We need a plug-in card that joins our servers to a Fibre Channel storage network through four optical ports.
Technicians change the optical modules from the aisle while the server runs, so the ports get the most handling.

1. Four ports at 16 Gb/s, falling back to 8 and 4. Each takes a standard SFP+ module (SFF-8432: port opening 14.0 x 8.95 mm, module 8.5 mm high) and the matching SFF-8083 host connector.
2. It fits an eight-lane PCI Express slot as a standard-height, half-length card. The board is at most 167.65 x 111.15 mm and 1.57 mm thick. Parts rise at most 14.47 mm above it and 2.67 mm below it. The bracket is the standard one: 120.02 mm from the underside of its flange to its tip, 18.42 mm wide and 0.86 mm thick.
3. All power comes from the slot, at most 25 W with four modules running.
4. It runs in server air of up to 55 °C at 2 m/s, with no fan of its own. Most of our servers blow along the card towards the bracket; some blow across it.
5. A latched module stays in under a pull of 90 N. A port survives a badly aimed module pushed against its edge with 40 N.
6. Modules go in and out without tools. A released module moves out at least 1 mm by itself, so that the technician feels it is free.
7. The bracket shows, for each port, which of the three speeds is running, with a separate light for each speed.
8. Radio emission stays within Class A with all ports running.
9. All plastic mouldings are rated UL 94 V-0.
10. The card weighs under 200 g without modules, since servers are shipped with it fitted.
11. Volume is 30,000 cards a year.
12. This is a middle-priced product. Cost matters, but a port that fails in the field costs us more than a slightly dearer part.

**Design reasoning**

## What the slot leaves

Two stacked ports would need 2 x 8.95 = 17.9 mm of height, and the slot gives 14.47. So the four ports stand in one row across the bracket, with the lights beside them. The controller and its heat sink sit behind. The sink ends 21.6 mm before the rear edge, which leaves room there for taller power parts. The circuit layout places the small parts; under the sink they have 3.3 mm.

I budget 14 W for the card and modules, of which about 9 W is in the controller. At 12 V that is 14 / 12 = 1.2 A.

| Choice | Taken | Alternative, and why it loses |
|---|---|---|
| Ports | one cage, 57.25 wide, 14.25 pitch | Four single cages: 14.5 each, 0.45 for contacts on both sides and 1.7 of bracket between windows make 17.1 pitch. The row grows by about 9 mm, and the lights lose two fifths of their room |
| Lights | three high, four across | Twelve in a line: 23 mm between window and board edge gives 1.9 pitch, too little for 2 mm holes |
| Sink surface | pins | Plain fins have more area, but block air that comes from the side |
| Sink metal | aluminium, 54 g | Copper: 19.8 cm³ x 8.96 = 177 g, which takes the card past 200 g |
| Sink hold-down | springs | Rigid screws: the heights stack up to about ±0.33 mm, and the pad is squeezed only 0.15, so it could lose contact |

## Holding a module, then letting it go

The cage floor carries a sprung tongue for each port. A module has 0.45 mm of vertical play, so the tongue is set 0.55 up into the port and always bears on the module's belly. The module's latch post is 0.65 high, so the tongue bends 0.55 + 0.65 = 1.2 mm to let it pass.

The tongue is 0.3 thick and 11.3 long from root to catch. Its strain is 3 x 0.3 x 1.2 / (2 x 11.3²) = 0.42%, and spring-temper phosphor bronze returns from about 0.5%. The kick-out spring and dividers enter the cage from below, so the floor is a separate piece, and it can have its own spring strip.

The post catches in a triangular window. Beside the window 2.0 mm of metal remains, so a 90 N pull gives 90 / (2.0 x 0.3) = 150 MPa on average. The corners see more.

Behind the modules stands a steel spring with four leaves, clamped between the dividers and the back wall. A latched module presses its leaf back 1.4 mm. I estimate 11 to 14 N, depending on whether the next port is filled, because each pair of leaves shares a root. With a module pushed fully home, at about 17 N, the root sees 6 x 17 x 10.8 / (4.3 x 0.5²) = 1020 MPa, which calls for hard spring steel.

The cage stands on 37 press-fit tails, 25 along the walls and 12 across the back. They carry module forces into the board without soldering the cage. A 90 N pull is 2.4 N a tail if shared evenly.

## Closing the gap round the ports

The bracket's window clears the cage by 0.45 mm all round. Thin sprung fingers bridge that gap on every side. They ramp up from the mouth, so the bracket slides on from the front. The latches interrupt them: the bracket's relief leaves 6.3 mm open under each. The 16 Gb/s line rate of 14.025 Gb/s has its fundamental at 7 GHz, where the wavelength is 300 / 7 = 43 mm, so the gap is a seventh of a wave, not the usual twentieth. The leak has to be calculated, and the reliefs bridged if it is too much.

## Cooling under 14.47 mm

The sink is 83.5 x 94 mm, and its pins end 13.8 mm above the board. Pins give up about two fifths of the fin area, but air passes through 3.0 mm gaps along the card and 3.3 mm gaps across it.

A soft pad joins sink and controller. At 0.85 mm thick, 22 mm square and 3 W/mK it costs 9 x 0.00085 / (3 x 0.022²) = 5 K.

Four standoffs clinched into the sink pass through the board. A wave spring on each works between board and screw head: (3.2 − 1.33) x 3.75 = 7 N, or 28 N in all. A height error of 0.33 mm changes the total by 5 N. The screw heads end 2.13 mm below the board.

## Lights from the board to the bracket

LEDs lie flat on the board. Clear bars take their light up, turn it at a 45° face and lead it to the bracket. Polycarbonate reflects fully beyond 39°, so the face needs no coating. A white housing for each port keeps the bars apart.

## Pieces and how they are made

At 30,000 a year, progressive dies and moulds are worth their tooling.

| Piece | Material | Process and what it asks |
|---|---|---|
| Board | low-loss FR4, 1.57 | laminated, routed, bevelled; inside corners rounded for the router |
| Cage shell, 3 dividers | nickel silver 0.25 | progressive die; needs no plating on cut edges |
| Cage floor | phosphor bronze 0.3, nickel-plated strip | progressive die; bends of two thicknesses |
| Kick-out spring | 301 spring steel 0.5 | progressive die, tumbled; bends of four thicknesses, round roots |
| 8 finger strips | phosphor bronze 0.05, nickel-plated strip | progressive die; shallow bends |
| Bracket | DC01 steel 0.86, nickel plated | progressive die, collars tapped in the die |
| 4 housings, 4 light pipes | V-0 polycarbonate, white and clear | injection moulding; 1° draft, no undercuts |
| Heat sink | 6063-T6 aluminium | extruded, sawn, milled, cross-cut; gaps under three times as deep as wide |
| Thermal pad | filled silicone | steel-rule die |

Bought: controller, four host connectors, standoffs, wave springs and M3 screws.

## Order of assembly

1. Reflow the controller, connectors and small parts.
2. Put the kick-out spring and dividers into the shell, fold the dividers' tabs, add the floor, and laser-weld floor and fingers.
3. Press the cage into the board over the connectors.
4. Stake each light pipe into its housing and press the housings into the board.
5. Clinch the standoffs into the sink, stick on the pad, lower the sink and fit springs and screws from below.
6. Slide the bracket on from the front and fit its two screws.

## Check against the brief

| Need | Verdict |
|---|---|
| 1 Ports | Openings met: 14.0 x 8.95. Signal quality to be tested |
| 2 Slot | Met: board at the stated size; sink 13.8 above, bracket screws 2.43 below (limit 2.67, which their usual +0.24 on length just reaches); power parts must be chosen under 14.47; the bracket itself follows its standard |
| 3 Power | 14 W budgeted; to be tested |
| 4 Heat | About 81 °C estimated in the controller, against a usual limit of 105 °C, with air along the card; both directions to be tested. Module cases, usually limited to 70 °C, aren't worked out yet |
| 5 Module forces | 90 N and 40 N to be tested |
| 6 Release | No tools: the module's own lever frees the latch. 1.4 mm of stroke; 1 mm not shown yet, and to be tested |
| 7 Lights | Three guides and holes for each port; brightness to be tested |
| 8 Emission | To be tested |
| 9 V-0 | Housings and light pipes: V-0 polycarbonate, whose rating at sections under 1 mm is to be confirmed. Host connectors: to be ordered to it |
| 10 Mass | About 160 g estimated; to be weighed |
| 11 Volume | Processes suit it; capacity to be confirmed |
| 12 Cost | Not costed |

Weak spots still open:

- **Latch window:** its corners may yield slightly at 90 N. Their peak stress must be found before release, and metal added beside the window if it is too high.
- **Latch tongue:** a module that pushes it 0.3 mm further than needed brings 0.53% strain, and perhaps a slight set. The root must move back 0.7 mm, which gives 0.47%.
- **Release:** after 1 mm the leaf has only about 11 x 0.4 / 1.4 = 3 N left against the connector's grip. The connector's maker must state that grip; if it is higher, the stroke must grow.
- **Insertion:** pushing a module fully home takes about 17 N for the leaf alone, so it needs a firm thumb. The connector's share is still to be added.
- **Fingers:** where the window sits tight they may take a slight set, though they still touch; the force left there needs a sum.
- **Bracket threads:** they are 1.86 mm long, 0.6 of the screw's diameter, because of the height limit under the board. Tightening torque must be controlled.
- **Air outlet:** the bracket has no vents, so air must leave through the chassis beside it. The buyer has yet to say whether every server allows that; if not, the bracket needs vents.

design.py (build123d, millimetres) builds the pieces and their assembly, and ends with product, the parts list, where each made piece names the folder of its shop programs. Its other words: bodies: what moves as one, the first standing still; joins: how the copies of a body hold; flexible: thin and springy; order: each copy with the way it comes from, and how far; show: about six seconds of the product at work; stands: false if it is held, hung or bolted down; mounted: what a wall, door or bench holds; set: formed after fitting; part_of: the larger machine; limbs: a latch, tab or flap that bends as part of its piece; yearly: how many are made in a year; spec: the ratings, loads, sizes and flows of such a product; tools: tool points with their payload.

FILE: design.py
"""Quad-port 16 Gb/s Fibre Channel host bus adapter, PCI Express x8."""
from math import degrees, radians, tan

from build123d import *

# x runs from the card's top edge to its fingers, y from its front edge to the rear, z from its parts side.

# Board: PCI Express CEM, standard height, half length, x8
CARD_L, CARD_H, BOARD_T = 167.65, 111.15, 1.57
SEAT_X, EDGE_X, FRONT_TAB_L = 106.65, 98.4, 15
GUARD_TAB_Y, CONTACTS_Y = (33.35, 41.35), (45, 96.3)
KEY_Y, KEY_W, KEY_DEPTH = 57.15, 1.9, 8.4
BEVEL, BEVEL_DEPTH, CONTACTS_CHAMFER, ROUTER_R = 20, 1.1, 0.5, 1
SCREW_HOLE, TEST_HOLE = 3.2, 1
BRACKET_SCREWS = [(12.9, 7.5), (101.8, 7.5)]
TOOLING_HOLES = [(4.6, 4.3), (4.6, 163), (95, 163)]
TEST_POINTS = [(88.9, 47.8), (92.2, 47.8), (91.2, 41), (95.8, 54.5), (95.8, 57.8), (59.3, 48.4), (62.6, 48.4)]
SPARE_HEADERS = [[(2.8, y + 2.54 * i) for i in range(4)] for y in (41.6, 55.2)]
FINGER_ROOM, LATCH_BAY = 5, (7, 8.5)  # the edge is set back under the shielding fingers, and further under each latch

# Cage: SFF-8432, four ports; its own y runs from the mouth
PORTS, PORT_W, PORT_H, CAGE_L, CAGE_T, CAGE_R = 4, 14, 8.95, 48.8, 0.25, 0.25
CAGE_X, MOUTH_Y, FLOOR_TOP = 46.3, -4.5, 0.5
FLOOR_T, FLOOR_R, WALL_Z = 0.3, 0.6, 0.25
PORT_PITCH = PORT_W + CAGE_T
CAGE_W, ROOF_Z = PORTS * PORT_PITCH + CAGE_T, FLOOR_TOP + PORT_H
CAGE_TOP, FLOOR_Z = ROOF_Z + CAGE_T, FLOOR_TOP - FLOOR_T
PORT_X = [(i - (PORTS - 1) / 2) * PORT_PITCH for i in range(PORTS)]
WALL_X = [(i - PORTS / 2) * PORT_PITCH for i in range(PORTS + 1)]
VENT_D, VENT_Y, VENT_PITCH, VENT_OFFSET, VENT_ROWS = 2, 13, 9.1, 4, 4
LOCK_Y, PEG_Y = [[y + 15.25 * i for i in range(3)] for y in (8.1, 13.9)]
TAB_W, LOCK_L, LOCK_R, SLIT, TAB_PLAY, END_PLAY = 2.8, 1.1, 0.1, 0.3, 0.1, 0.2
TAIL_Y, TAIL_X = [12.5 + 8 * i for i in range(5)], (-4.8, 0, 4.8)
TAIL_HOLE, TAIL_W, TAIL_L, TAIL_TIP, SHOULDER_W = 1.05, 1.2, 2.4, 0.4, 1.8
EYE_L, EYE_END, EYE_LEG = 1.8, 0.24, 0.32
FLOOR_L, SKIRT_Y, SKIRT_TOP, SKIRT_FLARE, FLAP_L = 35, 8, 6, (0.3, 1), 3

# Latch tongues: set up into the port by more than the module's play, so that they bear on its belly
MODULE_L, MODULE_STOP, POST_H = 45, 47.5, 0.65  # SFF-8432 module: latch post to rear, stop to rear, height of the post
LATCH_W, LIP_Y, LIP_ANGLE = 5.2, (0.15, 1.25), 40
LATCH_NOTCH = LATCH_W + 2 * SLIT
LATCH_SET, LATCH_KNEE, LATCH_ROOT, ROOT_HOLE, CATCH_Y, CATCH_W, CATCH_L = 0.55, 10, 13.5, 1.4, 2.2, 3.5, 4

# Kick-out spring: a leaf for each port, above its connector; a latched module presses it back by its stroke, with 11 to 14 N, since the span behind its knee bends too
KICK_T, KICK_R, KICK_Z, KICK_BAR, KICK_STROKE = 0.5, 2, (0.6, 9.2), 4.4, 1.4
LEAF_KNEE, LEAF_L, LEAF_W, LEAF_TIP_W, LEAF_TOE, LEAF_ROOT_R = 2.6, 13.4, 4.3, 0.8, (2, 0.8), 1  # from the divider that clamps it
KICK_Y = CAGE_L - CAGE_T - KICK_T
LEAF_REACH = KICK_Y - CATCH_Y - MODULE_L + KICK_STROKE
LEAVES = [(x, s) for x in WALL_X[1::2] for s in (-1, 1)]

# Shielding fingers
SPRING_T, SPRING_R, SPRING_PITCH, CORNER_PITCH = 0.05, 0.5, CAGE_W / 20, 2.25
LAND_W, BAND_W, CREST_Y, SPRING_L, SPRING_GAP, SPRING_TIP, TIP_CHAMFER = 0.5, 1.3, 3.2, 6.5, 0.45, 0.25, 0.5
CORNER_X = (PORT_X[-1] + LATCH_NOTCH / 2 + CAGE_W / 2) / 2
SPRING_FREE = 8  # degrees that a free finger stands higher, so that the window squeezes it 0.38

# Host connector: SFF-8083
SOCKET, SOCKET_FACE, CARD_SLOT = (11.2, 9.2, 5.4), 38.4, (9.4, 6, 1.3)
CARD_SLOT_Z = FLOOR_TOP + 2.75  # the slot's middle, level with the card of an SFF-8432 module that rests on the cage's floor
SOCKET_PEG_X, SOCKET_PEG_Y, SOCKET_PEG_HOLE = 4.8, 4.1, 1.55

# Bracket: PCI Express CEM, standard height
BRACKET_L, BRACKET_W, BRACKET_T, BRACKET_R = 120.02, 18.42, 0.86, 0.5
FLANGE_X, FACE_Y, BRACKET_Z = 6.29, -1.9, -2.8
TONGUE_W, TONGUE_L, TONGUE_R, TONGUE_HOLE, TONGUE_HOLE_X = 10.2, 7.27, 2, 5, 113.5
FLANGE_L, FLANGE_Z, NECK_Z, NECK_X = 11.43, (-6, 12.2), -1.5, 10
FORK_Y, FORK_Z, FORK_W, NOTCH_Z, NOTCH_W, NOTCH_DEPTH = FACE_Y - 5.08, -2.9, 4.42, 2.8, 3.18, 3.8
RIB_X, RIB_L, RIB_R, EAR_W, EAR_L, RELIEF = (13.2, 108.5), 3.2, 0.9, 8, 13.4, 1.4
COLLAR_H, LATCH_RELIEF, GUSSET = 1, 0.8, 2.5
BRACKET_TOP, BRACKET_MID = BRACKET_Z + BRACKET_W, BRACKET_Z + BRACKET_W / 2

# Indicators
LAMP_X, LAMP_Z = [78.3 + 5.4 * i for i in range(PORTS)], [5.3 + 2.8 * i for i in range(3)]
LAMP_HOLE, NOSE_D = 2, 1.7
PIPE, PIPE_PLAY, TIE_Y, TIE_W, DRAFT = 1.8, 0.3, (4, 8), 0.9, 1
LED_Y, LED_ROOM = [11.6 + 2.8 * i for i in range(3)], 1
HOUSING_Y, HOUSING_W, HOUSING_H, HOUSING_WALL, FOOT_W, FOOT_H = (1.8, 21.8), 3, 12.8, 1, 5.2, 2.4
HOUSING_PEG_Y, HOUSING_PEG_HOLE, PEG_D, PEG_L = (4, 20), 1.5, 1.6, 2
LUG_L, LUG_HEAD_L, LUG_HEAD_H = 1.2, 3.2, 0.5

# Heat sink and controller
SINK_X, SINK_Y, SINK_W, SINK_L, SINK_H, SINK_BASE, SINK_R = 49.9, 99, 83.5, 94, 10.5, 1.8, 1
PINS, FIN_T, CROSS_CUT, FIN_STUB, CLEARING, CLEARING_R = 20, 1.4, 3, 0.2, 5.5, 3.5
PIN_PITCH, FIN_PITCH = SINK_W / PINS, SINK_L / PINS
CHIP_X, CHIP_Y, STANDOFF_SPAN = 51.3, 91.4, (30.5, 49)
STANDOFFS = [(CHIP_X + i * STANDOFF_SPAN[0] / 2, CHIP_Y + j * STANDOFF_SPAN[1] / 2) for i in (-1, 1) for j in (-1, 1)]
STANDOFF_D, STANDOFF_AF, STANDOFF_HEAD, THREAD = 4.2, 4.8, 0.4, 3
STANDOFF_L, STANDOFF_HOLE, GROOVE_D, GROOVE_L = 8, 4.5, 3.7, 0.8  # it slides through the board; its clinching groove
CHIP_W, CHIP_H, BALL_FIELD, BALL_H, LID_W, LID_H = 27, 2.45, 25.6, 0.45, 22, 0.7  # as soldered
PAD_T, PAD_SQUEEZE = 1, 0.15  # under the four springs' 28 N
SINK_Z = CHIP_H + PAD_T - PAD_SQUEEZE
STANDOFF_Z = SINK_Z + SINK_BASE - STANDOFF_L
WAVE_D, WAVE_BORE, WAVE_H = 6.5, 4.8, -STANDOFF_Z - BOARD_T  # wave springs between board and screw heads
SCREW_L, WAFER_D, WAFER_H = 4, 7, 0.8

LIFT = -FLANGE_Z[0]  # the board's parts side over the floor
LOW = (Align.CENTER, Align.CENTER, Align.MIN)
TAILS = [(CAGE_X + x, MOUTH_Y + y) for x in WALL_X for y in TAIL_Y]
TAILS += [(CAGE_X + x + dx, MOUTH_Y + CAGE_L - CAGE_T / 2) for x in PORT_X for dx in TAIL_X]
SOCKETS = [(CAGE_X + x, MOUTH_Y + SOCKET_FACE + SOCKET_PEG_Y) for x in PORT_X]
HOUSING_PEGS = [(x + PIPE / 2, y) for x in LAMP_X for y in HOUSING_PEG_Y]


def span(u0, u1, v0, v1, radius=0):
    """A rectangle between two pairs of coordinates."""
    with BuildSketch() as sketch:
        with Locations(((u0 + u1) / 2, (v0 + v1) / 2)):
            Rectangle(abs(u1 - u0), abs(v1 - v0))
        if radius:
            fillet(sketch.vertices(), radius)
    return sketch.sketch


def bent(points, t, r):
    """The section of a strip t thick whose middle runs through the points, with inside radius r."""
    with BuildSketch() as sketch:
        with BuildLine():
            FilletPolyline(*points, radius=r + t / 2)
        trace(line_width=t)
    return sketch.sketch


def near(shapes, *points):
    """The vertex nearest to each point."""
    return [shapes.sort_by_distance(point)[0] for point in points]


def board_outline():
    notch = [CAGE_X + s * (CAGE_W / 2 + 1) for s in (-1, 1)]
    inside = [(notch[0], FINGER_ROOM), (notch[1], FINGER_ROOM), (EDGE_X, FRONT_TAB_L), (EDGE_X, GUARD_TAB_Y[0]), (EDGE_X, CONTACTS_Y[1])]
    with BuildSketch() as sketch:
        add(span(0, EDGE_X, 0, CARD_L))
        add(span(0, SEAT_X, 0, FRONT_TAB_L))
        add(span(0, SEAT_X, GUARD_TAB_Y[0], CONTACTS_Y[0]))
        add(span(0, CARD_H, *CONTACTS_Y))
        add(span(*notch, 0, FINGER_ROOM), mode=Mode.SUBTRACT)
        with Locations(*[(CAGE_X + x, LATCH_BAY[1] / 2) for x in PORT_X]):
            RectangleRounded(*LATCH_BAY, ROUTER_R, mode=Mode.SUBTRACT)
        gap = CONTACTS_Y[0] - GUARD_TAB_Y[1]
        for x, y, w in ((EDGE_X, CONTACTS_Y[0] - gap / 2, gap), (CARD_H - KEY_DEPTH, KEY_Y, KEY_W)):
            with Locations((CARD_H, y)):
                SlotOverall(2 * (CARD_H - x), w, mode=Mode.SUBTRACT)
        fillet(near(sketch.vertices(), *inside), ROUTER_R)
        chamfer(sketch.vertices().group_by(Axis.X)[-1], CONTACTS_CHAMFER)
    return sketch.sketch


def make_board():
    holes = {SCREW_HOLE: BRACKET_SCREWS + TOOLING_HOLES, STANDOFF_HOLE: STANDOFFS, TAIL_HOLE: TAILS, HOUSING_PEG_HOLE: HOUSING_PEGS,
             TEST_HOLE: TEST_POINTS + sum(SPARE_HEADERS, []),
             SOCKET_PEG_HOLE: [(x + s * SOCKET_PEG_X, y) for x, y in SOCKETS for s in (-1, 1)]}
    with BuildPart() as board:
        with BuildSketch():
            add(board_outline())
            for d, places in holes.items():
                with Locations(*places):
                    Circle(d / 2, mode=Mode.SUBTRACT)
        extrude(amount=BOARD_T)
        with BuildSketch(Plane.XZ) as bevels:
            Polygon((CARD_H - BEVEL_DEPTH, 0), (CARD_H, 0), (CARD_H, BEVEL_DEPTH * tan(radians(BEVEL))), align=None)
            mirror(bevels.sketch_local, about=Plane.XZ.offset(-BOARD_T / 2))
        extrude(amount=-CARD_L, mode=Mode.SUBTRACT)
    return board.part


def make_bracket():
    t, r = BRACKET_T, BRACKET_R
    tip, root, taper = FLANGE_X + BRACKET_L, FLANGE_X + r, (BRACKET_W - TONGUE_W) / 2
    neck, middle = tip - TONGUE_L, FACE_Y + t / 2
    rib_root, ear_root = BRACKET_TOP - t - RIB_R, r - BOARD_T
    front, first_ear = FACE_Y - FLANGE_L, BRACKET_SCREWS[0][0] - EAR_W / 2
    ear_side, notch_end = first_ear + EAR_W, first_ear + EAR_W + RELIEF
    with BuildPart() as bracket:
        with BuildSketch(Plane.XZ.offset(-FACE_Y)) as face:
            Polygon((root, NECK_Z), (first_ear, NECK_Z), (first_ear, BRACKET_Z), (neck - taper, BRACKET_Z), (neck, BRACKET_Z + taper),
                    (tip, BRACKET_Z + taper), (tip, BRACKET_TOP - taper), (neck, BRACKET_TOP - taper), (neck - taper, BRACKET_TOP),
                    (RIB_X[1], BRACKET_TOP), (RIB_X[1], rib_root), (RIB_X[0], rib_root), (NECK_X, FLANGE_Z[1]), (root, FLANGE_Z[1]), align=None)
            fillet(face.vertices().group_by(Axis.X)[-1], TONGUE_R)
            with Locations((RIB_X[1] + RELIEF / 2, BRACKET_TOP)):
                SlotOverall(2 * (t + RIB_R) + RELIEF, RELIEF, rotation=90, mode=Mode.SUBTRACT)
            for x, _ in BRACKET_SCREWS:
                add(span(x - EAR_W / 2 - RELIEF, x + EAR_W / 2 + RELIEF, BRACKET_Z, ear_root), mode=Mode.SUBTRACT)
            # A gusset carries the window's sill past the first ear
            Polygon((notch_end, BRACKET_Z), (notch_end, ear_root), (notch_end - GUSSET, ear_root), align=None)
            fillet(face.vertices().group_by(Axis.Y)[0].sort_by(Axis.X)[:-1], 2 * r)
            sill, half = FLOOR_Z - SPRING_GAP, CAGE_W / 2 + SPRING_GAP
            add(span(CAGE_X - half, CAGE_X + half, sill, CAGE_TOP + SPRING_GAP, r), mode=Mode.SUBTRACT)
            with Locations(*[(CAGE_X + x, sill) for x in PORT_X]):  # room for the latch tongues
                RectangleRounded(LATCH_NOTCH + r, 2 * LATCH_RELIEF, r, mode=Mode.SUBTRACT)
            with Locations(*[(x, z) for x in LAMP_X for z in LAMP_Z]):
                Circle(LAMP_HOLE / 2, mode=Mode.SUBTRACT)
            with Locations((TONGUE_HOLE_X, BRACKET_MID)):
                Circle(TONGUE_HOLE / 2, mode=Mode.SUBTRACT)
        extrude(amount=-t)
        # Flange, with the fork for the chassis screw and the locating notch
        with BuildSketch(Plane.XY.offset(NECK_Z)):
            add(bent([(root + r, middle), (FLANGE_X - t / 2, middle), (FLANGE_X - t / 2, FACE_Y - 2 * r)], t, r))
        extrude(amount=FLANGE_Z[1] - NECK_Z)
        with BuildSketch(Plane.YZ.offset(FLANGE_X)) as flange:
            add(span(front, FACE_Y - 2 * r, *FLANGE_Z))
            fillet(flange.vertices().group_by(Axis.X)[0], TONGUE_R)
            fillet(near(flange.vertices(), (FACE_Y, FLANGE_Z[0])), 2 * r)
            with Locations((FORK_Y, FLANGE_Z[0])):
                SlotOverall(2 * (FORK_Z - FLANGE_Z[0]) + FORK_W, FORK_W, rotation=90, mode=Mode.SUBTRACT)
            with Locations((front, NOTCH_Z)):
                RectangleRounded(2 * NOTCH_DEPTH, NOTCH_W, r, mode=Mode.SUBTRACT)
        extrude(amount=-t)
        # Stiffening rib along the upper edge
        with BuildSketch(Plane.YZ.offset(RIB_X[0])):
            add(bent([(middle, rib_root - r), (middle, BRACKET_TOP - t / 2), (FACE_Y + RIB_L, BRACKET_TOP - t / 2)], t, RIB_R) & span(FACE_Y, CARD_L, rib_root, BRACKET_TOP))
        extrude(amount=RIB_X[1] - RIB_X[0])
        # Ears under the board, with tapped collars
        for (x, y), necked in zip(BRACKET_SCREWS, (True, False)):
            with BuildPart():
                with BuildSketch(Plane.YZ.offset(x)):
                    add(bent([(middle, 0), (middle, -BOARD_T - t / 2), (FACE_Y + EAR_L, -BOARD_T - t / 2)], t, r) & span(FACE_Y, CARD_L, BRACKET_Z, ear_root))
                extrude(amount=EAR_W / 2, both=True)
                if necked:
                    with BuildSketch():
                        Polygon((ear_side, GUSSET), (ear_side - GUSSET, 0), (ear_side - GUSSET, FACE_Y), (ear_side, FACE_Y), align=None)
                    extrude(amount=BRACKET_Z, mode=Mode.SUBTRACT)
            with Locations((x, y, -BOARD_T - t - COLLAR_H)):
                Cylinder((THREAD + t) / 2, COLLAR_H, align=LOW)
                Cylinder(THREAD / 2, COLLAR_H + t, align=LOW, mode=Mode.SUBTRACT)
        fillet(bracket.edges().filter_by(Axis.Z).group_by(Axis.Y)[-1], TONGUE_R)
        fillet(bracket.edges().filter_by(Axis.Z).group_by(Axis.Z)[-1].group_by(Axis.Y)[-1], RELIEF)
    return bracket.part


def tail():
    """A press-fit tail under a shoulder that stands on the board. Its eye runs on past all that is wider than the plated hole."""
    waist, end = -BOARD_T / 2, EYE_END / 2
    top, bottom = waist + EYE_L / 2, waist - EYE_L / 2
    with BuildSketch() as eye:
        Polygon((0, top), (0, bottom), (end, bottom), (TAIL_W / 2 - EYE_LEG, waist), (end, top), align=None)
        mirror(about=Plane.YZ)
        with Locations((0, top), (0, bottom)):
            Circle(end)
    with BuildSketch() as sketch:
        Polygon((0, top), (0, -TAIL_L), (TAIL_TIP / 2, -TAIL_L), (end + EYE_LEG, bottom), (TAIL_W / 2, waist), (end + EYE_LEG, top), align=None)
        mirror(about=Plane.YZ)
        add(span(-SHOULDER_W / 2, SHOULDER_W / 2, 0, FLOOR_TOP))
        add(eye.sketch, mode=Mode.SUBTRACT)
    return sketch.sketch


def wall(length, top):
    """An upright wall of the cage: on the floor in front, and clear of the board's tracks beside the connectors."""
    with BuildSketch() as sketch:
        add(span(0, length, FLOOR_TOP, top))
        add(span(FLOOR_L + SLIT, length, WALL_Z, top))
        with Locations(*[(y, 0) for y in TAIL_Y]):
            add(tail())
    return sketch.sketch


def make_cage_shell():
    t, r = CAGE_T, CAGE_R
    side, roof, back = WALL_X[-1], CAGE_TOP - t / 2, CAGE_L - t / 2
    corner, flap = CAGE_L - t - r - SLIT, side + t + TAB_PLAY
    rear = Plane.XZ.offset(-CAGE_L)
    with BuildPart() as shell:
        with BuildSketch(Plane.XZ):
            add(bent([(-side, -TAIL_L), (-side, roof), (side, roof), (side, -TAIL_L)], t, r))
        extrude(amount=-corner)
        with BuildSketch(Plane.YZ):
            add(wall(corner, CAGE_TOP))
            for y0, y1 in skirt_bends():  # room for the floor's bends
                add(span(y0 - SLIT, y1 + SLIT, FLOOR_TOP, FLOOR_TOP + FLOOR_R), mode=Mode.SUBTRACT)
        extrude(amount=CAGE_W, both=True, mode=Mode.INTERSECT)
        # Back wall, clear of the tracks that pass under it, with flaps round the corners
        with BuildSketch(Plane.YZ):
            add(bent([(corner, roof), (back, roof), (back, WALL_Z)], t, r))
        extrude(amount=side - t / 2 - r - SLIT, both=True)
        with BuildSketch(Plane.XY.offset(FLOOR_TOP + r)):
            add(bent([(-flap, CAGE_L - FLAP_L), (-flap, back), (flap, back), (flap, CAGE_L - FLAP_L)], t, r))
        extrude(amount=PORT_H - 2 * (r + SLIT))
        with BuildSketch(rear):
            with Locations(*[(x + dx, 0) for x in PORT_X for dx in TAIL_X]):
                add(tail())
        extrude(amount=t)
        with BuildSketch(rear):
            with Locations(*[(x, 0) for x in WALL_X[1:-1]]):
                Rectangle(t + TAB_PLAY, 2 * TAB_W + END_PLAY)
        extrude(amount=t, mode=Mode.SUBTRACT)
        # Vents, and slots for the dividers' tabs
        with BuildSketch(Plane.XY.offset(ROOF_Z)):
            rows = [(0, 0), (-VENT_OFFSET, VENT_PITCH / 2), (VENT_OFFSET, VENT_PITCH / 2)]
            with Locations(*[(x + dx, VENT_Y + dy + i * VENT_PITCH) for x in PORT_X for dx, dy in rows for i in range(VENT_ROWS)]):
                Circle(VENT_D / 2)
            with Locations(*[(x, y) for x in WALL_X[1:-1] for y in LOCK_Y + PEG_Y]):
                Rectangle(t + TAB_PLAY, TAB_W + END_PLAY)
        extrude(amount=t, mode=Mode.SUBTRACT)
    return shell.part


def skirt_bends():
    """The stretches between the tails where the floor turns up."""
    gaps = [y + s * (SHOULDER_W / 2 + SLIT) for y in TAIL_Y if y < FLOOR_L for s in (-1, 1)]
    ends = [SKIRT_Y, *gaps, FLOOR_L]
    return list(zip(ends[::2], ends[1::2]))

def make_cage_floor():
    t, r = FLOOR_T, FLOOR_R
    skirt, middle, bend_top = (CAGE_W + TAB_PLAY + t) / 2, FLOOR_Z + t / 2, FLOOR_TOP + r + SLIT
    side = [(skirt, middle), (skirt, SKIRT_TOP - SKIRT_FLARE[1]), (skirt + SKIRT_FLARE[0], SKIRT_TOP)]
    crest = middle + LATCH_SET * (LATCH_KNEE - LIP_Y[1]) / (LATCH_KNEE - CATCH_Y)
    drop = (LIP_Y[1] - LIP_Y[0]) * tan(radians(LIP_ANGLE))
    with BuildPart() as floor:
        with BuildSketch(Plane.XZ.offset(-SKIRT_Y)):
            add(bent([(-x, z) for x, z in side[::-1]] + side, t, r))
        extrude(amount=SKIRT_Y - FLOOR_L)
        with BuildSketch(Plane.XY.offset(FLOOR_Z)):
            add(span(-CAGE_W / 2, CAGE_W / 2, 0, SKIRT_Y - 2 * SLIT))
            add(span(r + SLIT - CAGE_W / 2, CAGE_W / 2 - r - SLIT, 0, SKIRT_Y))
        extrude(amount=t)
        with BuildSketch():
            for y in (y for y in TAIL_Y if y < FLOOR_L):
                with Locations(*[(x, y) for x in WALL_X[1:-1]]):
                    Rectangle(CAGE_T + 2 * TAB_PLAY, SHOULDER_W + END_PLAY)
                with Locations((-CAGE_W / 2, y), (CAGE_W / 2, y)):
                    Rectangle(2 * (r + SLIT), SHOULDER_W + 2 * SLIT)
            for x in PORT_X:
                add(span(x - LATCH_NOTCH / 2, x + LATCH_NOTCH / 2, 0, LATCH_ROOT))
                with Locations((x, LATCH_ROOT)), GridLocations(LATCH_W + ROOT_HOLE, 0, 2, 1):
                    Circle(ROOT_HOLE / 2)
        extrude(amount=bend_top, mode=Mode.SUBTRACT)
        # Latch tongues: a lead-in lip, and a window that catches the module's post
        for x in PORT_X:
            with BuildSketch(Plane.YZ.offset(x)):
                add(bent([(LIP_Y[0], crest - drop), (LIP_Y[1], crest), (LATCH_KNEE, middle), (LATCH_ROOT, middle)], t, r))
            extrude(amount=LATCH_W / 2, both=True)
            with BuildSketch() as window:
                Polygon((x - CATCH_W / 2, CATCH_Y), (x + CATCH_W / 2, CATCH_Y), (x, CATCH_Y + CATCH_L), align=None)
                fillet(window.vertices(), t)
            extrude(amount=crest + t, mode=Mode.SUBTRACT)
    return floor.part


def make_divider(folded=True):
    t, lock = CAGE_T, (TAB_W - SLIT) / 2

    def tab(start, face):
        """A tab that passes through the shell and is folded down on its outer face."""
        fold = bent([(0, start), (0, face + t / 2), (LOCK_L, face + t / 2)], t, LOCK_R)
        return fold if folded else span(-t / 2, t / 2, start, start + fold.area / t)

    with BuildPart() as divider:
        with BuildSketch(Plane.YZ):
            add(wall(KICK_Y, ROOF_Z))
            for y in PEG_Y:
                add(span(y - TAB_W / 2, y + TAB_W / 2, ROOF_Z, CAGE_TOP))
        extrude(amount=t / 2, both=True)
        # Split tabs, folded opposite ways over the roof
        for y in LOCK_Y:
            for s in (-1, 1):
                with BuildSketch(Plane((0, y + s * TAB_W / 2, 0), x_dir=(s, 0, 0), z_dir=(0, -s, 0))):
                    add(tab(ROOF_Z, CAGE_TOP))
                extrude(amount=lock)
        # The rear tab draws the back wall onto the kick-out spring
        with BuildSketch(Plane.XY.offset(WALL_Z)):
            add(tab(KICK_Y, CAGE_L))
        extrude(amount=TAB_W - WALL_Z)
    return divider.part


def make_kick_out_spring():
    """Two pairs of tapered leaves on a bar, clamped between the dividers and the back wall"""
    t, (bottom, top), r = KICK_T, KICK_Z, LEAF_ROOT_R
    middle, root, half = KICK_Y + t / 2, top - LEAF_W, WALL_X[-1] - CAGE_T
    leaf = [(LEAF_KNEE, middle), (LEAF_L - LEAF_TOE[0], middle - LEAF_REACH + LEAF_TOE[1]), (LEAF_L, middle - LEAF_REACH)]
    with BuildSketch() as gaps:  # under a pair of leaves
        Polygon((LEAF_KNEE, root - 2 * r), (PORT_PITCH, KICK_BAR), (PORT_PITCH, top - LEAF_TIP_W), (LEAF_L, top - LEAF_TIP_W), (LEAF_KNEE, root), align=None)
        with Locations((LEAF_KNEE, root - r)):
            Circle(r)
        mirror(about=Plane.YZ)
    with BuildPart() as spring:
        with BuildSketch(Plane.XY.offset(KICK_BAR)):
            with Locations(*[(x, 0) for x in WALL_X[1::2]]):
                add(bent([(-x, y) for x, y in leaf[::-1]] + leaf, t, KICK_R))
        extrude(amount=top - KICK_BAR)
        with BuildSketch(Plane.XY.offset(bottom)):
            add(span(-half, half, KICK_Y, KICK_Y + t))
        extrude(amount=KICK_BAR - bottom)
        with BuildSketch(Plane.XZ):
            with Locations(*[(x, 0) for x in WALL_X[1::2]]):
                add(gaps.sketch)
            with Locations(*[(x, 0) for x in WALL_X[1:-1]]):
                Rectangle(1.5 * t, 2 * TAB_W)
        extrude(amount=-CAGE_L, mode=Mode.SUBTRACT)
    return spring.part


def make_finger_strip(count, pitch=SPRING_PITCH):
    """A band with arched shielding fingers, as they sit in the bracket's window."""
    t = SPRING_T
    with BuildPart() as strip:
        with BuildSketch(Plane.YZ):
            add(bent([(0, t / 2), (LAND_W, t / 2), (CREST_Y, SPRING_GAP - t / 2), (SPRING_L + t, SPRING_TIP)], t, SPRING_R))
        extrude(amount=count * pitch / 2, both=True)
        with BuildSketch() as plan:
            with GridLocations(pitch, 0, count, 1):
                add(span((SLIT - pitch) / 2, (pitch - SLIT) / 2, 0, SPRING_L))
            chamfer(plan.vertices().group_by(Axis.Y)[-1], TIP_CHAMFER)
            Rectangle(count * pitch - SLIT, BAND_W, align=(Align.CENTER, Align.MIN))
        extrude(amount=SPRING_GAP, mode=Mode.INTERSECT)
    return strip.part


def make_long_finger_strip():
    return make_finger_strip(20)


def make_short_finger_strip():
    return make_finger_strip(3)


def make_corner_finger_strip():
    """Under the floor, outboard of the first and the last latch"""
    return make_finger_strip(2, CORNER_PITCH)


def light_path(y, z, width, front, bottom):
    """A bar that rises from an LED at y and runs forward at height z."""
    return span(front, y + width / 2, z - width / 2, z + width / 2) + span(y - width / 2, y + width / 2, bottom, z)


def make_light_pipe():
    bar = PIPE - PIPE_PLAY
    with BuildPart() as pipe:
        with BuildSketch(Plane.YZ) as comb:
            for y, z in zip(LED_Y, LAMP_Z):
                add(light_path(y, z, bar, HOUSING_Y[0] - SLIT, LED_ROOM))
                chamfer(near(comb.vertices(), (y + bar / 2, z + bar / 2)), bar)  # the mirror
        extrude(amount=PIPE / 2, both=True, taper=DRAFT)
        # Thin ties, square to the light's way and hidden in the housing
        with BuildSketch(Plane.YZ):
            for y in TIE_Y:
                add(span(y - TIE_W / 2, y + TIE_W / 2, LAMP_Z[0], LAMP_Z[-1]))
        extrude(amount=-PIPE / 2, taper=DRAFT)
        with BuildSketch(Plane.XZ.offset(-FACE_Y)):
            with Locations(*[(0, z) for z in LAMP_Z]):
                Circle(NOSE_D / 2)
        extrude(amount=FACE_Y - HOUSING_Y[0] + SLIT / 2)
        fillet(pipe.edges().group_by(Axis.Y)[0], NOSE_D / 5)
    return pipe.part


def make_indicator_housing(staked=True):
    w, rib, (front, rear) = HOUSING_WALL, LAMP_Z[1] - LAMP_Z[0] - PIPE, HOUSING_Y
    floor, mouth, overhang = Plane.YZ.offset(PIPE / 2), Plane.YZ.offset(-PIPE / 2), (FOOT_W - HOUSING_W) / 2
    with BuildPart() as housing:
        for height, more in ((HOUSING_H, 0), (FOOT_H, overhang)):
            for depth in (HOUSING_W - PIPE + more, -PIPE - more):
                extrude(floor * span(front, rear, -w, height), depth, taper=DRAFT)
        split(bisect_by=Plane.XY)
        # A channel for each light path, coring, and notches for the pipe's gate and ties
        with BuildSketch(mouth.offset(-overhang)):
            for y, z in zip(LED_Y, LAMP_Z):
                add(light_path(y, z, PIPE, front - w, -w))
            add(span(front + w, LED_Y[0] - PIPE / 2 - w, w, LAMP_Z[0] - PIPE / 2 - w, w / 2))
            add(span(LED_Y[-1] + PIPE / 2 + w, rear - w, w, HOUSING_H - w, w / 2))
            add(span(LED_Y[-1], rear - 2 * w, LAMP_Z[0] - PIPE / 2, LAMP_Z[0] + PIPE / 2))
        extrude(amount=PIPE + overhang, taper=DRAFT, mode=Mode.SUBTRACT)
        notch = TIE_W + PIPE_PLAY
        with BuildSketch(mouth):
            for y in TIE_Y:
                add(span(y - notch / 2, y + notch / 2, LAMP_Z[0], LAMP_Z[-1]))
        extrude(amount=PIPE / 2, taper=DRAFT, mode=Mode.SUBTRACT)
        # Lugs on the ribs, heat-staked over the ties
        length = LUG_HEAD_L if staked else LUG_L
        with BuildSketch(mouth):
            with Locations(*[(y + (notch + LUG_L) / 2, z + (PIPE + rib) / 2) for y, z in zip(TIE_Y, LAMP_Z)]):
                Rectangle(length, rib)
        extrude(amount=-LUG_HEAD_H * LUG_HEAD_L / length)
        # Six-sided pegs, whose corners crush in the board's holes
        with BuildSketch():
            with Locations(*[(PIPE / 2, y) for y in HOUSING_PEG_Y]):
                RegularPolygon(PEG_D / 2, 6, rotation=30)
        extrude(amount=-PEG_L)
        chamfer(housing.edges().group_by(Axis.Z)[0], SLIT)
    return housing.part


def clearings():
    """Round each standoff, the whole pins that give way to the clinching punch: x0, x1, y0, y1 on the sink."""
    def cells(at, pitch):
        pins = [p for i in range(PINS) if abs((p := (i - (PINS - 1) / 2) * pitch) - at) < CLEARING]
        return pins[0] - pitch / 2, pins[-1] + pitch / 2
    return [cells(x - SINK_X, PIN_PITCH) + cells(y - SINK_Y, FIN_PITCH) for x, y in STANDOFFS]


def standoff_head():
    with BuildPart() as head:
        with BuildSketch(Plane.XY.offset(STANDOFF_L)):
            RegularPolygon(STANDOFF_AF / 2, 6, major_radius=False)
        extrude(amount=-STANDOFF_HEAD)
    return head.part


def clinch_ring():
    with BuildPart() as ring:
        with BuildSketch(Plane.XY.offset(STANDOFF_L - STANDOFF_HEAD)):
            Circle(STANDOFF_D / 2)
            Circle(GROOVE_D / 2, mode=Mode.SUBTRACT)
        extrude(amount=-GROOVE_L)
    return ring.part


def sink_profile():
    with BuildSketch() as profile:
        add(span(-SINK_L / 2, SINK_L / 2, 0, SINK_BASE))
        with GridLocations(FIN_PITCH, 0, PINS, 1):
            Rectangle(FIN_T, SINK_H, align=(Align.CENTER, Align.MIN))
    return profile.sketch


def make_heat_sink(clinched=True):
    with BuildPart() as sink:
        with BuildSketch(Plane.YZ):
            add(sink_profile())
        extrude(amount=SINK_W / 2, both=True)
        edges = sink.edges().filter_by(Axis.Z).group_by(Axis.Y)
        fillet(edges[0] + edges[-1], SINK_R)
        with Locations((0, 0, SINK_BASE + FIN_STUB)), GridLocations(PIN_PITCH, 0, PINS + 1, 1):
            Box(CROSS_CUT, SINK_L, SINK_H, align=LOW, mode=Mode.SUBTRACT)
        with BuildSketch(Plane.XY.offset(SINK_BASE)):
            for clearing in clearings():
                add(span(*clearing, CLEARING_R))
        extrude(amount=SINK_H, mode=Mode.SUBTRACT)
        with Locations(*[(x - SINK_X, y - SINK_Y, SINK_BASE) for x, y in STANDOFFS]):
            Hole(STANDOFF_D / 2)
        if clinched:  # each standoff's hexagon sinks flush, and the metal under it fills the groove
            with Locations(*[(x - SINK_X, y - SINK_Y, SINK_BASE - STANDOFF_L) for x, y in STANDOFFS]):
                add(clinch_ring())
                add(standoff_head(), mode=Mode.SUBTRACT)
    return sink.part


def make_thermal_pad():
    with BuildPart() as pad:
        with BuildSketch():
            RectangleRounded(LID_W, LID_W, PAD_T)
        extrude(amount=-PAD_T)
    return pad.part


def make_controller():
    with BuildPart() as chip:
        Box(BALL_FIELD, BALL_FIELD, BALL_H, align=LOW)
        with Locations((0, 0, BALL_H)):
            Box(CHIP_W, CHIP_W, CHIP_H - BALL_H - LID_H, align=LOW)
        Box(LID_W, LID_W, CHIP_H, align=LOW)
    return chip.part


def make_host_connector():
    with BuildPart() as socket:
        with Locations((0, SOCKET[1] / 2 - SOCKET_PEG_Y)):
            Box(*SOCKET, align=LOW)
        with Locations((0, -SOCKET_PEG_Y, CARD_SLOT_Z)):
            Box(*CARD_SLOT, align=(Align.CENTER, Align.MIN, Align.CENTER), mode=Mode.SUBTRACT)
        chamfer(socket.faces().sort_by(Axis.Y)[0].inner_wires().edges(), 0.4)
        with Locations((-SOCKET_PEG_X, 0, -1), (SOCKET_PEG_X, 0, -1)):
            Cylinder(SOCKET_PEG_HOLE / 2 - 0.075, 1, align=LOW)
    return socket.part


def make_standoff():
    with BuildPart() as standoff:
        Cylinder(STANDOFF_D / 2, STANDOFF_L, align=LOW)
        add(standoff_head())
        add(clinch_ring(), mode=Mode.SUBTRACT)
        Hole(THREAD / 2)
    return standoff.part


def make_sink_spring():
    with BuildPart() as spring:
        Cylinder(WAVE_D / 2, WAVE_H, align=LOW)
        Hole(WAVE_BORE / 2)
    return spring.part


def make_sink_screw():
    """M3 wafer head; it seats on the standoff's end."""
    with BuildPart() as screw:
        Cylinder(WAFER_D / 2, WAFER_H, align=LOW)
        fillet(screw.edges().group_by(Axis.Z)[-1], WAFER_H / 2)
        with Locations((0, 0, -SCREW_L)):
            Cylinder(THREAD / 2, SCREW_L, align=LOW)
        with BuildSketch(Plane.XY.offset(WAFER_H)):
            RegularPolygon(0.75, 6, major_radius=False)
        extrude(amount=-1.5, mode=Mode.SUBTRACT)
    return screw.part


def make_bracket_screw():
    """ISO 7380 M3 button head."""
    with BuildPart() as screw:
        with BuildSketch(Plane.XZ):
            with BuildLine():
                Polyline((1.3, 1.65), (0, 1.65), (0, -SCREW_L), (THREAD / 2, -SCREW_L), (THREAD / 2, 0), (2.85, 0), (2.85, 0.38))
                RadiusArc((2.85, 0.38), (1.3, 1.65), -3.5)
            make_face()
        revolve()
        with BuildSketch(Plane.XY.offset(1.65)):
            RegularPolygon(1, 6, major_radius=False)
        extrude(amount=-1.04, mode=Mode.SUBTRACT)
    return screw.part


if __name__ == "__main__":
    card = Pos(0, 0, LIFT)
    cage = card * Pos(CAGE_X, MOUTH_Y)
    divider, short_strip, socket, standoff = make_divider(), make_short_finger_strip(), make_host_connector(), make_standoff()
    housing, pipe, corner_strip = make_indicator_housing(), make_light_pipe(), make_corner_finger_strip()
    sink_spring, sink_screw, bracket_screw = make_sink_spring(), make_sink_screw(), make_bracket_screw()
    assembly = Compound(children=[
        card * Pos(0, 0, -BOARD_T) * make_board(),  # Board-1
        card * Pos(CHIP_X, CHIP_Y) * make_controller(),  # Controller-1
        *[card * Pos(x, y) * socket for x, y in SOCKETS],  # Host connector
        cage * make_cage_shell(),  # Cage shell-1
        cage * make_cage_floor(),  # Cage floor-1
        *[cage * Pos(x, 0) * divider for x in WALL_X[1:-1]],  # Divider
        cage * make_kick_out_spring(),  # Kick-out spring-1
        cage * Pos(0, 0, CAGE_TOP) * make_long_finger_strip(),  # Long finger strip-1
        *[cage * Pos(s * CAGE_W / 2, 0, (FLOOR_TOP + ROOF_Z) / 2 - CAGE_T) * Rot(0, s * 90, 0) * short_strip for s in (-1, 1)],  # Short finger strip
        *[cage * Pos(x, 0, FLOOR_Z) * Rot(0, 180, 0) * short_strip for x in WALL_X[1:-1]],  # Short finger strip
        *[cage * Pos(s * CORNER_X, 0, FLOOR_Z) * Rot(0, 180, 0) * corner_strip for s in (-1, 1)],  # Corner finger strip
        *[card * Pos(x, 0) * housing for x in LAMP_X],  # Indicator housing
        *[card * Pos(x, 0) * pipe for x in LAMP_X],  # Light pipe
        card * Pos(SINK_X, SINK_Y, SINK_Z) * make_heat_sink(),  # Heat sink-1
        card * Pos(CHIP_X, CHIP_Y, SINK_Z) * make_thermal_pad(),  # Thermal pad-1
        *[card * Pos(x, y, STANDOFF_Z) * standoff for x, y in STANDOFFS],  # Standoff
        *[card * Pos(x, y, STANDOFF_Z) * sink_spring for x, y in STANDOFFS],  # Sink spring
        *[card * Pos(x, y, STANDOFF_Z) * Rot(180, 0, 0) * sink_screw for x, y in STANDOFFS],  # Sink screw
        card * make_bracket(),  # Bracket-1
        *[card * Pos(x, y) * bracket_screw for x, y in BRACKET_SCREWS],  # Bracket screw
    ])


def copies(name, count):
    return [f"{name}-{i + 1}" for i in range(count)]


UP, DOWN, FRONT = [0, 0, 1], [0, 0, -1], [0, -1, 0]
DIVIDERS, STRIPS = copies("Divider", PORTS - 1), copies("Short finger strip", 5) + copies("Corner finger strip", 2)
HOUSINGS, PIPES = copies("Indicator housing", PORTS), copies("Light pipe", PORTS)
LATCHES, KICKS = [[f"{name} {i + 1}" for i in range(PORTS)] for name in ("latch", "kick-out leaf")]
LATCH_SWING = round(degrees((LATCH_SET + POST_H + 0.3) / (LATCH_ROOT - CATCH_Y)), 1)  # down to the floor, over the post, and 0.3 to let go
KICK_SWING = round(degrees((KICK_STROKE + MODULE_STOP - CATCH_Y - MODULE_L) / (LEAF_L - LEAF_KNEE)), 1)  # with the module pushed home

product = {
    "name": "Quad-port 16 Gb/s Fibre Channel host bus adapter",
    "yearly": 30000,
    "pieces": {
        "Board": {"folder": "board", "material": "FR4", "finish": "green"},  # a low-loss grade
        "Bracket": {"folder": "bracket", "material": "steel DC01", "finish": "nickel",
                    "threads": [{"male": False, "d": THREAD, "pitch": 0.5, "from": [x, y, -BOARD_T], "to": [x, y, -BOARD_T - BRACKET_T - COLLAR_H]} for x, y in BRACKET_SCREWS]},
        "Cage shell": {"folder": "cage_shell", "material": "nickel silver", "finish": "nickel silver"},
        "Divider": {"folder": "divider", "material": "nickel silver", "finish": "nickel silver", "set": True},
        "Kick-out spring": {"folder": "kick_out_spring", "material": "stainless spring steel 301", "finish": "stainless steel", "flexible": True},
        # Floor and fingers: CuSn8 strip in spring temper, bought nickel plated
        "Cage floor": {"folder": "cage_floor", "material": "phosphor bronze", "finish": "nickel"},
        "Long finger strip": {"folder": "long_finger_strip", "material": "phosphor bronze", "finish": "nickel", "flexible": True},
        "Short finger strip": {"folder": "short_finger_strip", "material": "phosphor bronze", "finish": "nickel", "flexible": True},
        "Corner finger strip": {"folder": "corner_finger_strip", "material": "phosphor bronze", "finish": "nickel", "flexible": True},
        "Indicator housing": {"folder": "indicator_housing", "material": "PC V0", "finish": "white plastic", "set": True},
        "Light pipe": {"folder": "light_pipe", "material": "PC V0", "finish": "clear"},
        "Heat sink": {"folder": "heat_sink", "material": "aluminium 6063-T6", "finish": "aluminium", "set": True},
        "Thermal pad": {"folder": "thermal_pad", "material": "silicone", "finish": "grey rubber"},  # soft ceramic-filled gap pad, 3 W/mK
        "Controller": {"bought": "four-port Fibre Channel controller 9 W, BGA-676 27 x 27", "finish": "black plastic", "grams": 5},
        "Host connector": {"bought": "SFP+ host connector, 20 contacts, SFF-8083", "finish": "black plastic", "grams": 0.8},
        "Standoff": {"bought": "self-clinching standoff M3 x 8, hexagon head", "material": "stainless steel 304", "finish": "stainless steel", "grams": 0.5,
                     "threads": [{"male": False, "d": THREAD, "pitch": 0.5, "from": [0, 0, 0], "to": [0, 0, STANDOFF_L]}]},
        "Sink spring": {"bought": "crest-to-crest wave spring 6.5 x 4.8, free length 3.2, solid 0.8, 3.75 N/mm", "material": "stainless spring steel 301",
                        "finish": "stainless steel", "grams": 0.1},
        "Sink screw": {"bought": "wafer head screw M3 x 4, head 7 x 0.8, hexagon socket, with thread lock patch", "material": "bolt steel 23MnB4", "finish": "zinc steel", "grams": 0.4,
                       "threads": [{"male": True, "d": THREAD, "pitch": 0.5, "from": [0, 0, 0], "to": [0, 0, -SCREW_L]}]},
        "Bracket screw": {"bought": "ISO7380 M3x4", "finish": "zinc steel"},  # with a nylon locking patch
    },
    "bodies": {"card": ["Board-1"]},
    "joins": [
        *[[c, "Board-1", "solder"] for c in ["Controller-1", *copies("Host connector", PORTS)]],  # reflowed with the board's other parts
        *[[c, "Cage shell-1", "stake"] for c in DIVIDERS],
        # The cage's welds are laser spots, which need no electrodes
        *[[c, "Cage shell-1", "weld"] for c in ["Cage floor-1", "Long finger strip-1", *STRIPS[:2]]],
        *[[c, "Cage floor-1", "weld"] for c in [*DIVIDERS, *STRIPS[2:]]],
        *[[c, "Board-1", "press"] for c in ["Cage shell-1", *DIVIDERS]],  # the tails are drawn as stamped; each eye closes 0.18 in its hole
        *[[h, p, "stake"] for h, p in zip(HOUSINGS, PIPES)],
        *[[h, "Board-1", "press"] for h in HOUSINGS],
        *[["Heat sink-1", c, "stake"] for c in copies("Standoff", 4)],  # self-clinched
        ["Thermal pad-1", "Heat sink-1", "glue"],  # it sticks by its own tack
    ],

    "limbs": [*[{"name": name, "of": "Cage floor-1", "box": [[x - LATCH_W / 2 - 0.1, -1, -1], [x + LATCH_W / 2 + 0.1, LATCH_ROOT, 2]],
                 "at": [CAGE_X + x, MOUTH_Y + LATCH_ROOT, LIFT + FLOOR_Z + FLOOR_T / 2], "axis": [1, 0, 0], "range": [0, LATCH_SWING]} for name, x in zip(LATCHES, PORT_X)],
              *[{"name": name, "of": "Kick-out spring-1",
                 "box": [[x + min(s * LEAF_KNEE, s * PORT_W), KICK_Y - 2 * LEAF_REACH, KICK_BAR + 0.1], [x + max(s * LEAF_KNEE, s * PORT_W), CAGE_L, ROOF_Z]],
                 "at": [CAGE_X + x + s * LEAF_KNEE, MOUTH_Y + KICK_Y + KICK_T / 2, LIFT + KICK_Z[1] - LEAF_W / 2], "axis": [0, 0, s], "range": [0, KICK_SWING]}
                for name, (x, s) in zip(KICKS, LEAVES)]],
    "order": [
        {"put": ["Board-1"]},
        {"put": ["Controller-1", *copies("Host connector", PORTS)], "from": UP, "travel": 10},
        {"group": "cage", "steps": [
            {"put": ["Cage shell-1"]},
            {"put": ["Kick-out spring-1"], "from": DOWN, "travel": 15},
            {"put": DIVIDERS, "from": DOWN, "travel": 15},
            {"put": ["Cage floor-1"], "from": DOWN, "travel": 10},
            {"put": ["Long finger strip-1"], "from": UP, "travel": 5},
            {"put": STRIPS[:1], "from": [-1, 0, 0], "travel": 5},
            {"put": STRIPS[1:2], "from": [1, 0, 0], "travel": 5},
            {"put": STRIPS[2:], "from": DOWN, "travel": 5}]},
        {"put": ["@cage"], "from": UP, "travel": 15},
        *[step for p, h in zip(PIPES, HOUSINGS) for step in (
            {"group": h.lower(), "steps": [{"put": [h]}, {"put": [p], "from": [-1, 0, 0], "travel": 6}]},
            {"put": ["@" + h.lower()], "from": UP, "travel": 16})],
        {"group": "sink", "steps": [
            {"put": ["Heat sink-1"]},
            {"put": copies("Standoff", 4), "from": UP, "travel": 16},
            {"put": ["Thermal pad-1"], "from": DOWN, "travel": 5}]},
        {"put": ["@sink"], "from": UP, "travel": 16},
        {"put": copies("Sink spring", 4), "from": DOWN, "travel": 5},
        {"put": copies("Sink screw", 4), "from": DOWN, "travel": 10},
        {"put": ["Bracket-1"], "from": FRONT, "travel": 20},
        {"put": copies("Bracket screw", 2), "from": UP, "travel": 20},
    ],
    "show": [{"move": dict.fromkeys(LATCHES, LATCH_SWING) | dict.fromkeys(KICKS, KICK_SWING), "seconds": 1}, {"move": dict.fromkeys(LATCHES + KICKS, 0), "seconds": 0.5},
             {"light": True, "seconds": 2}, {"light": False, "seconds": 0.5}, {"light": True, "seconds": 2}],
    "stands": False,
    "mounted": ["Bracket-1"],
    "part_of": "server",
    "spec": {
        "mates": [["Board-1", "PCIe card"], ["Bracket-1", "PCIe bracket"], ["Cage shell-1", "SFP cage"]],
        "swap": {"pull": [-1, 0, 0], "grip": "Bracket-1", "tools": True},
        "air": {"in": [0, 1, 0], "watts": 14, "rise": 15, "inlet": 55, "m_s": 2},
        "loads": [{"on": "Cage floor-1", "newtons": 90, "way": FRONT, "at": [CAGE_X + PORT_X[1], MOUTH_Y + CATCH_Y, LIFT + FLOOR_Z + FLOOR_T / 2 + LATCH_SET]},  # a pull on a latched module
                  {"on": "Cage shell-1", "newtons": 40, "way": [0, 1, 0], "at": [CAGE_X + PORT_X[1], MOUTH_Y, LIFT + ROOF_Z]}],  # a module pushed onto the mouth
        "volts": 12, "watts": 14, "grams": 160, "ambient": 55,
    },
}
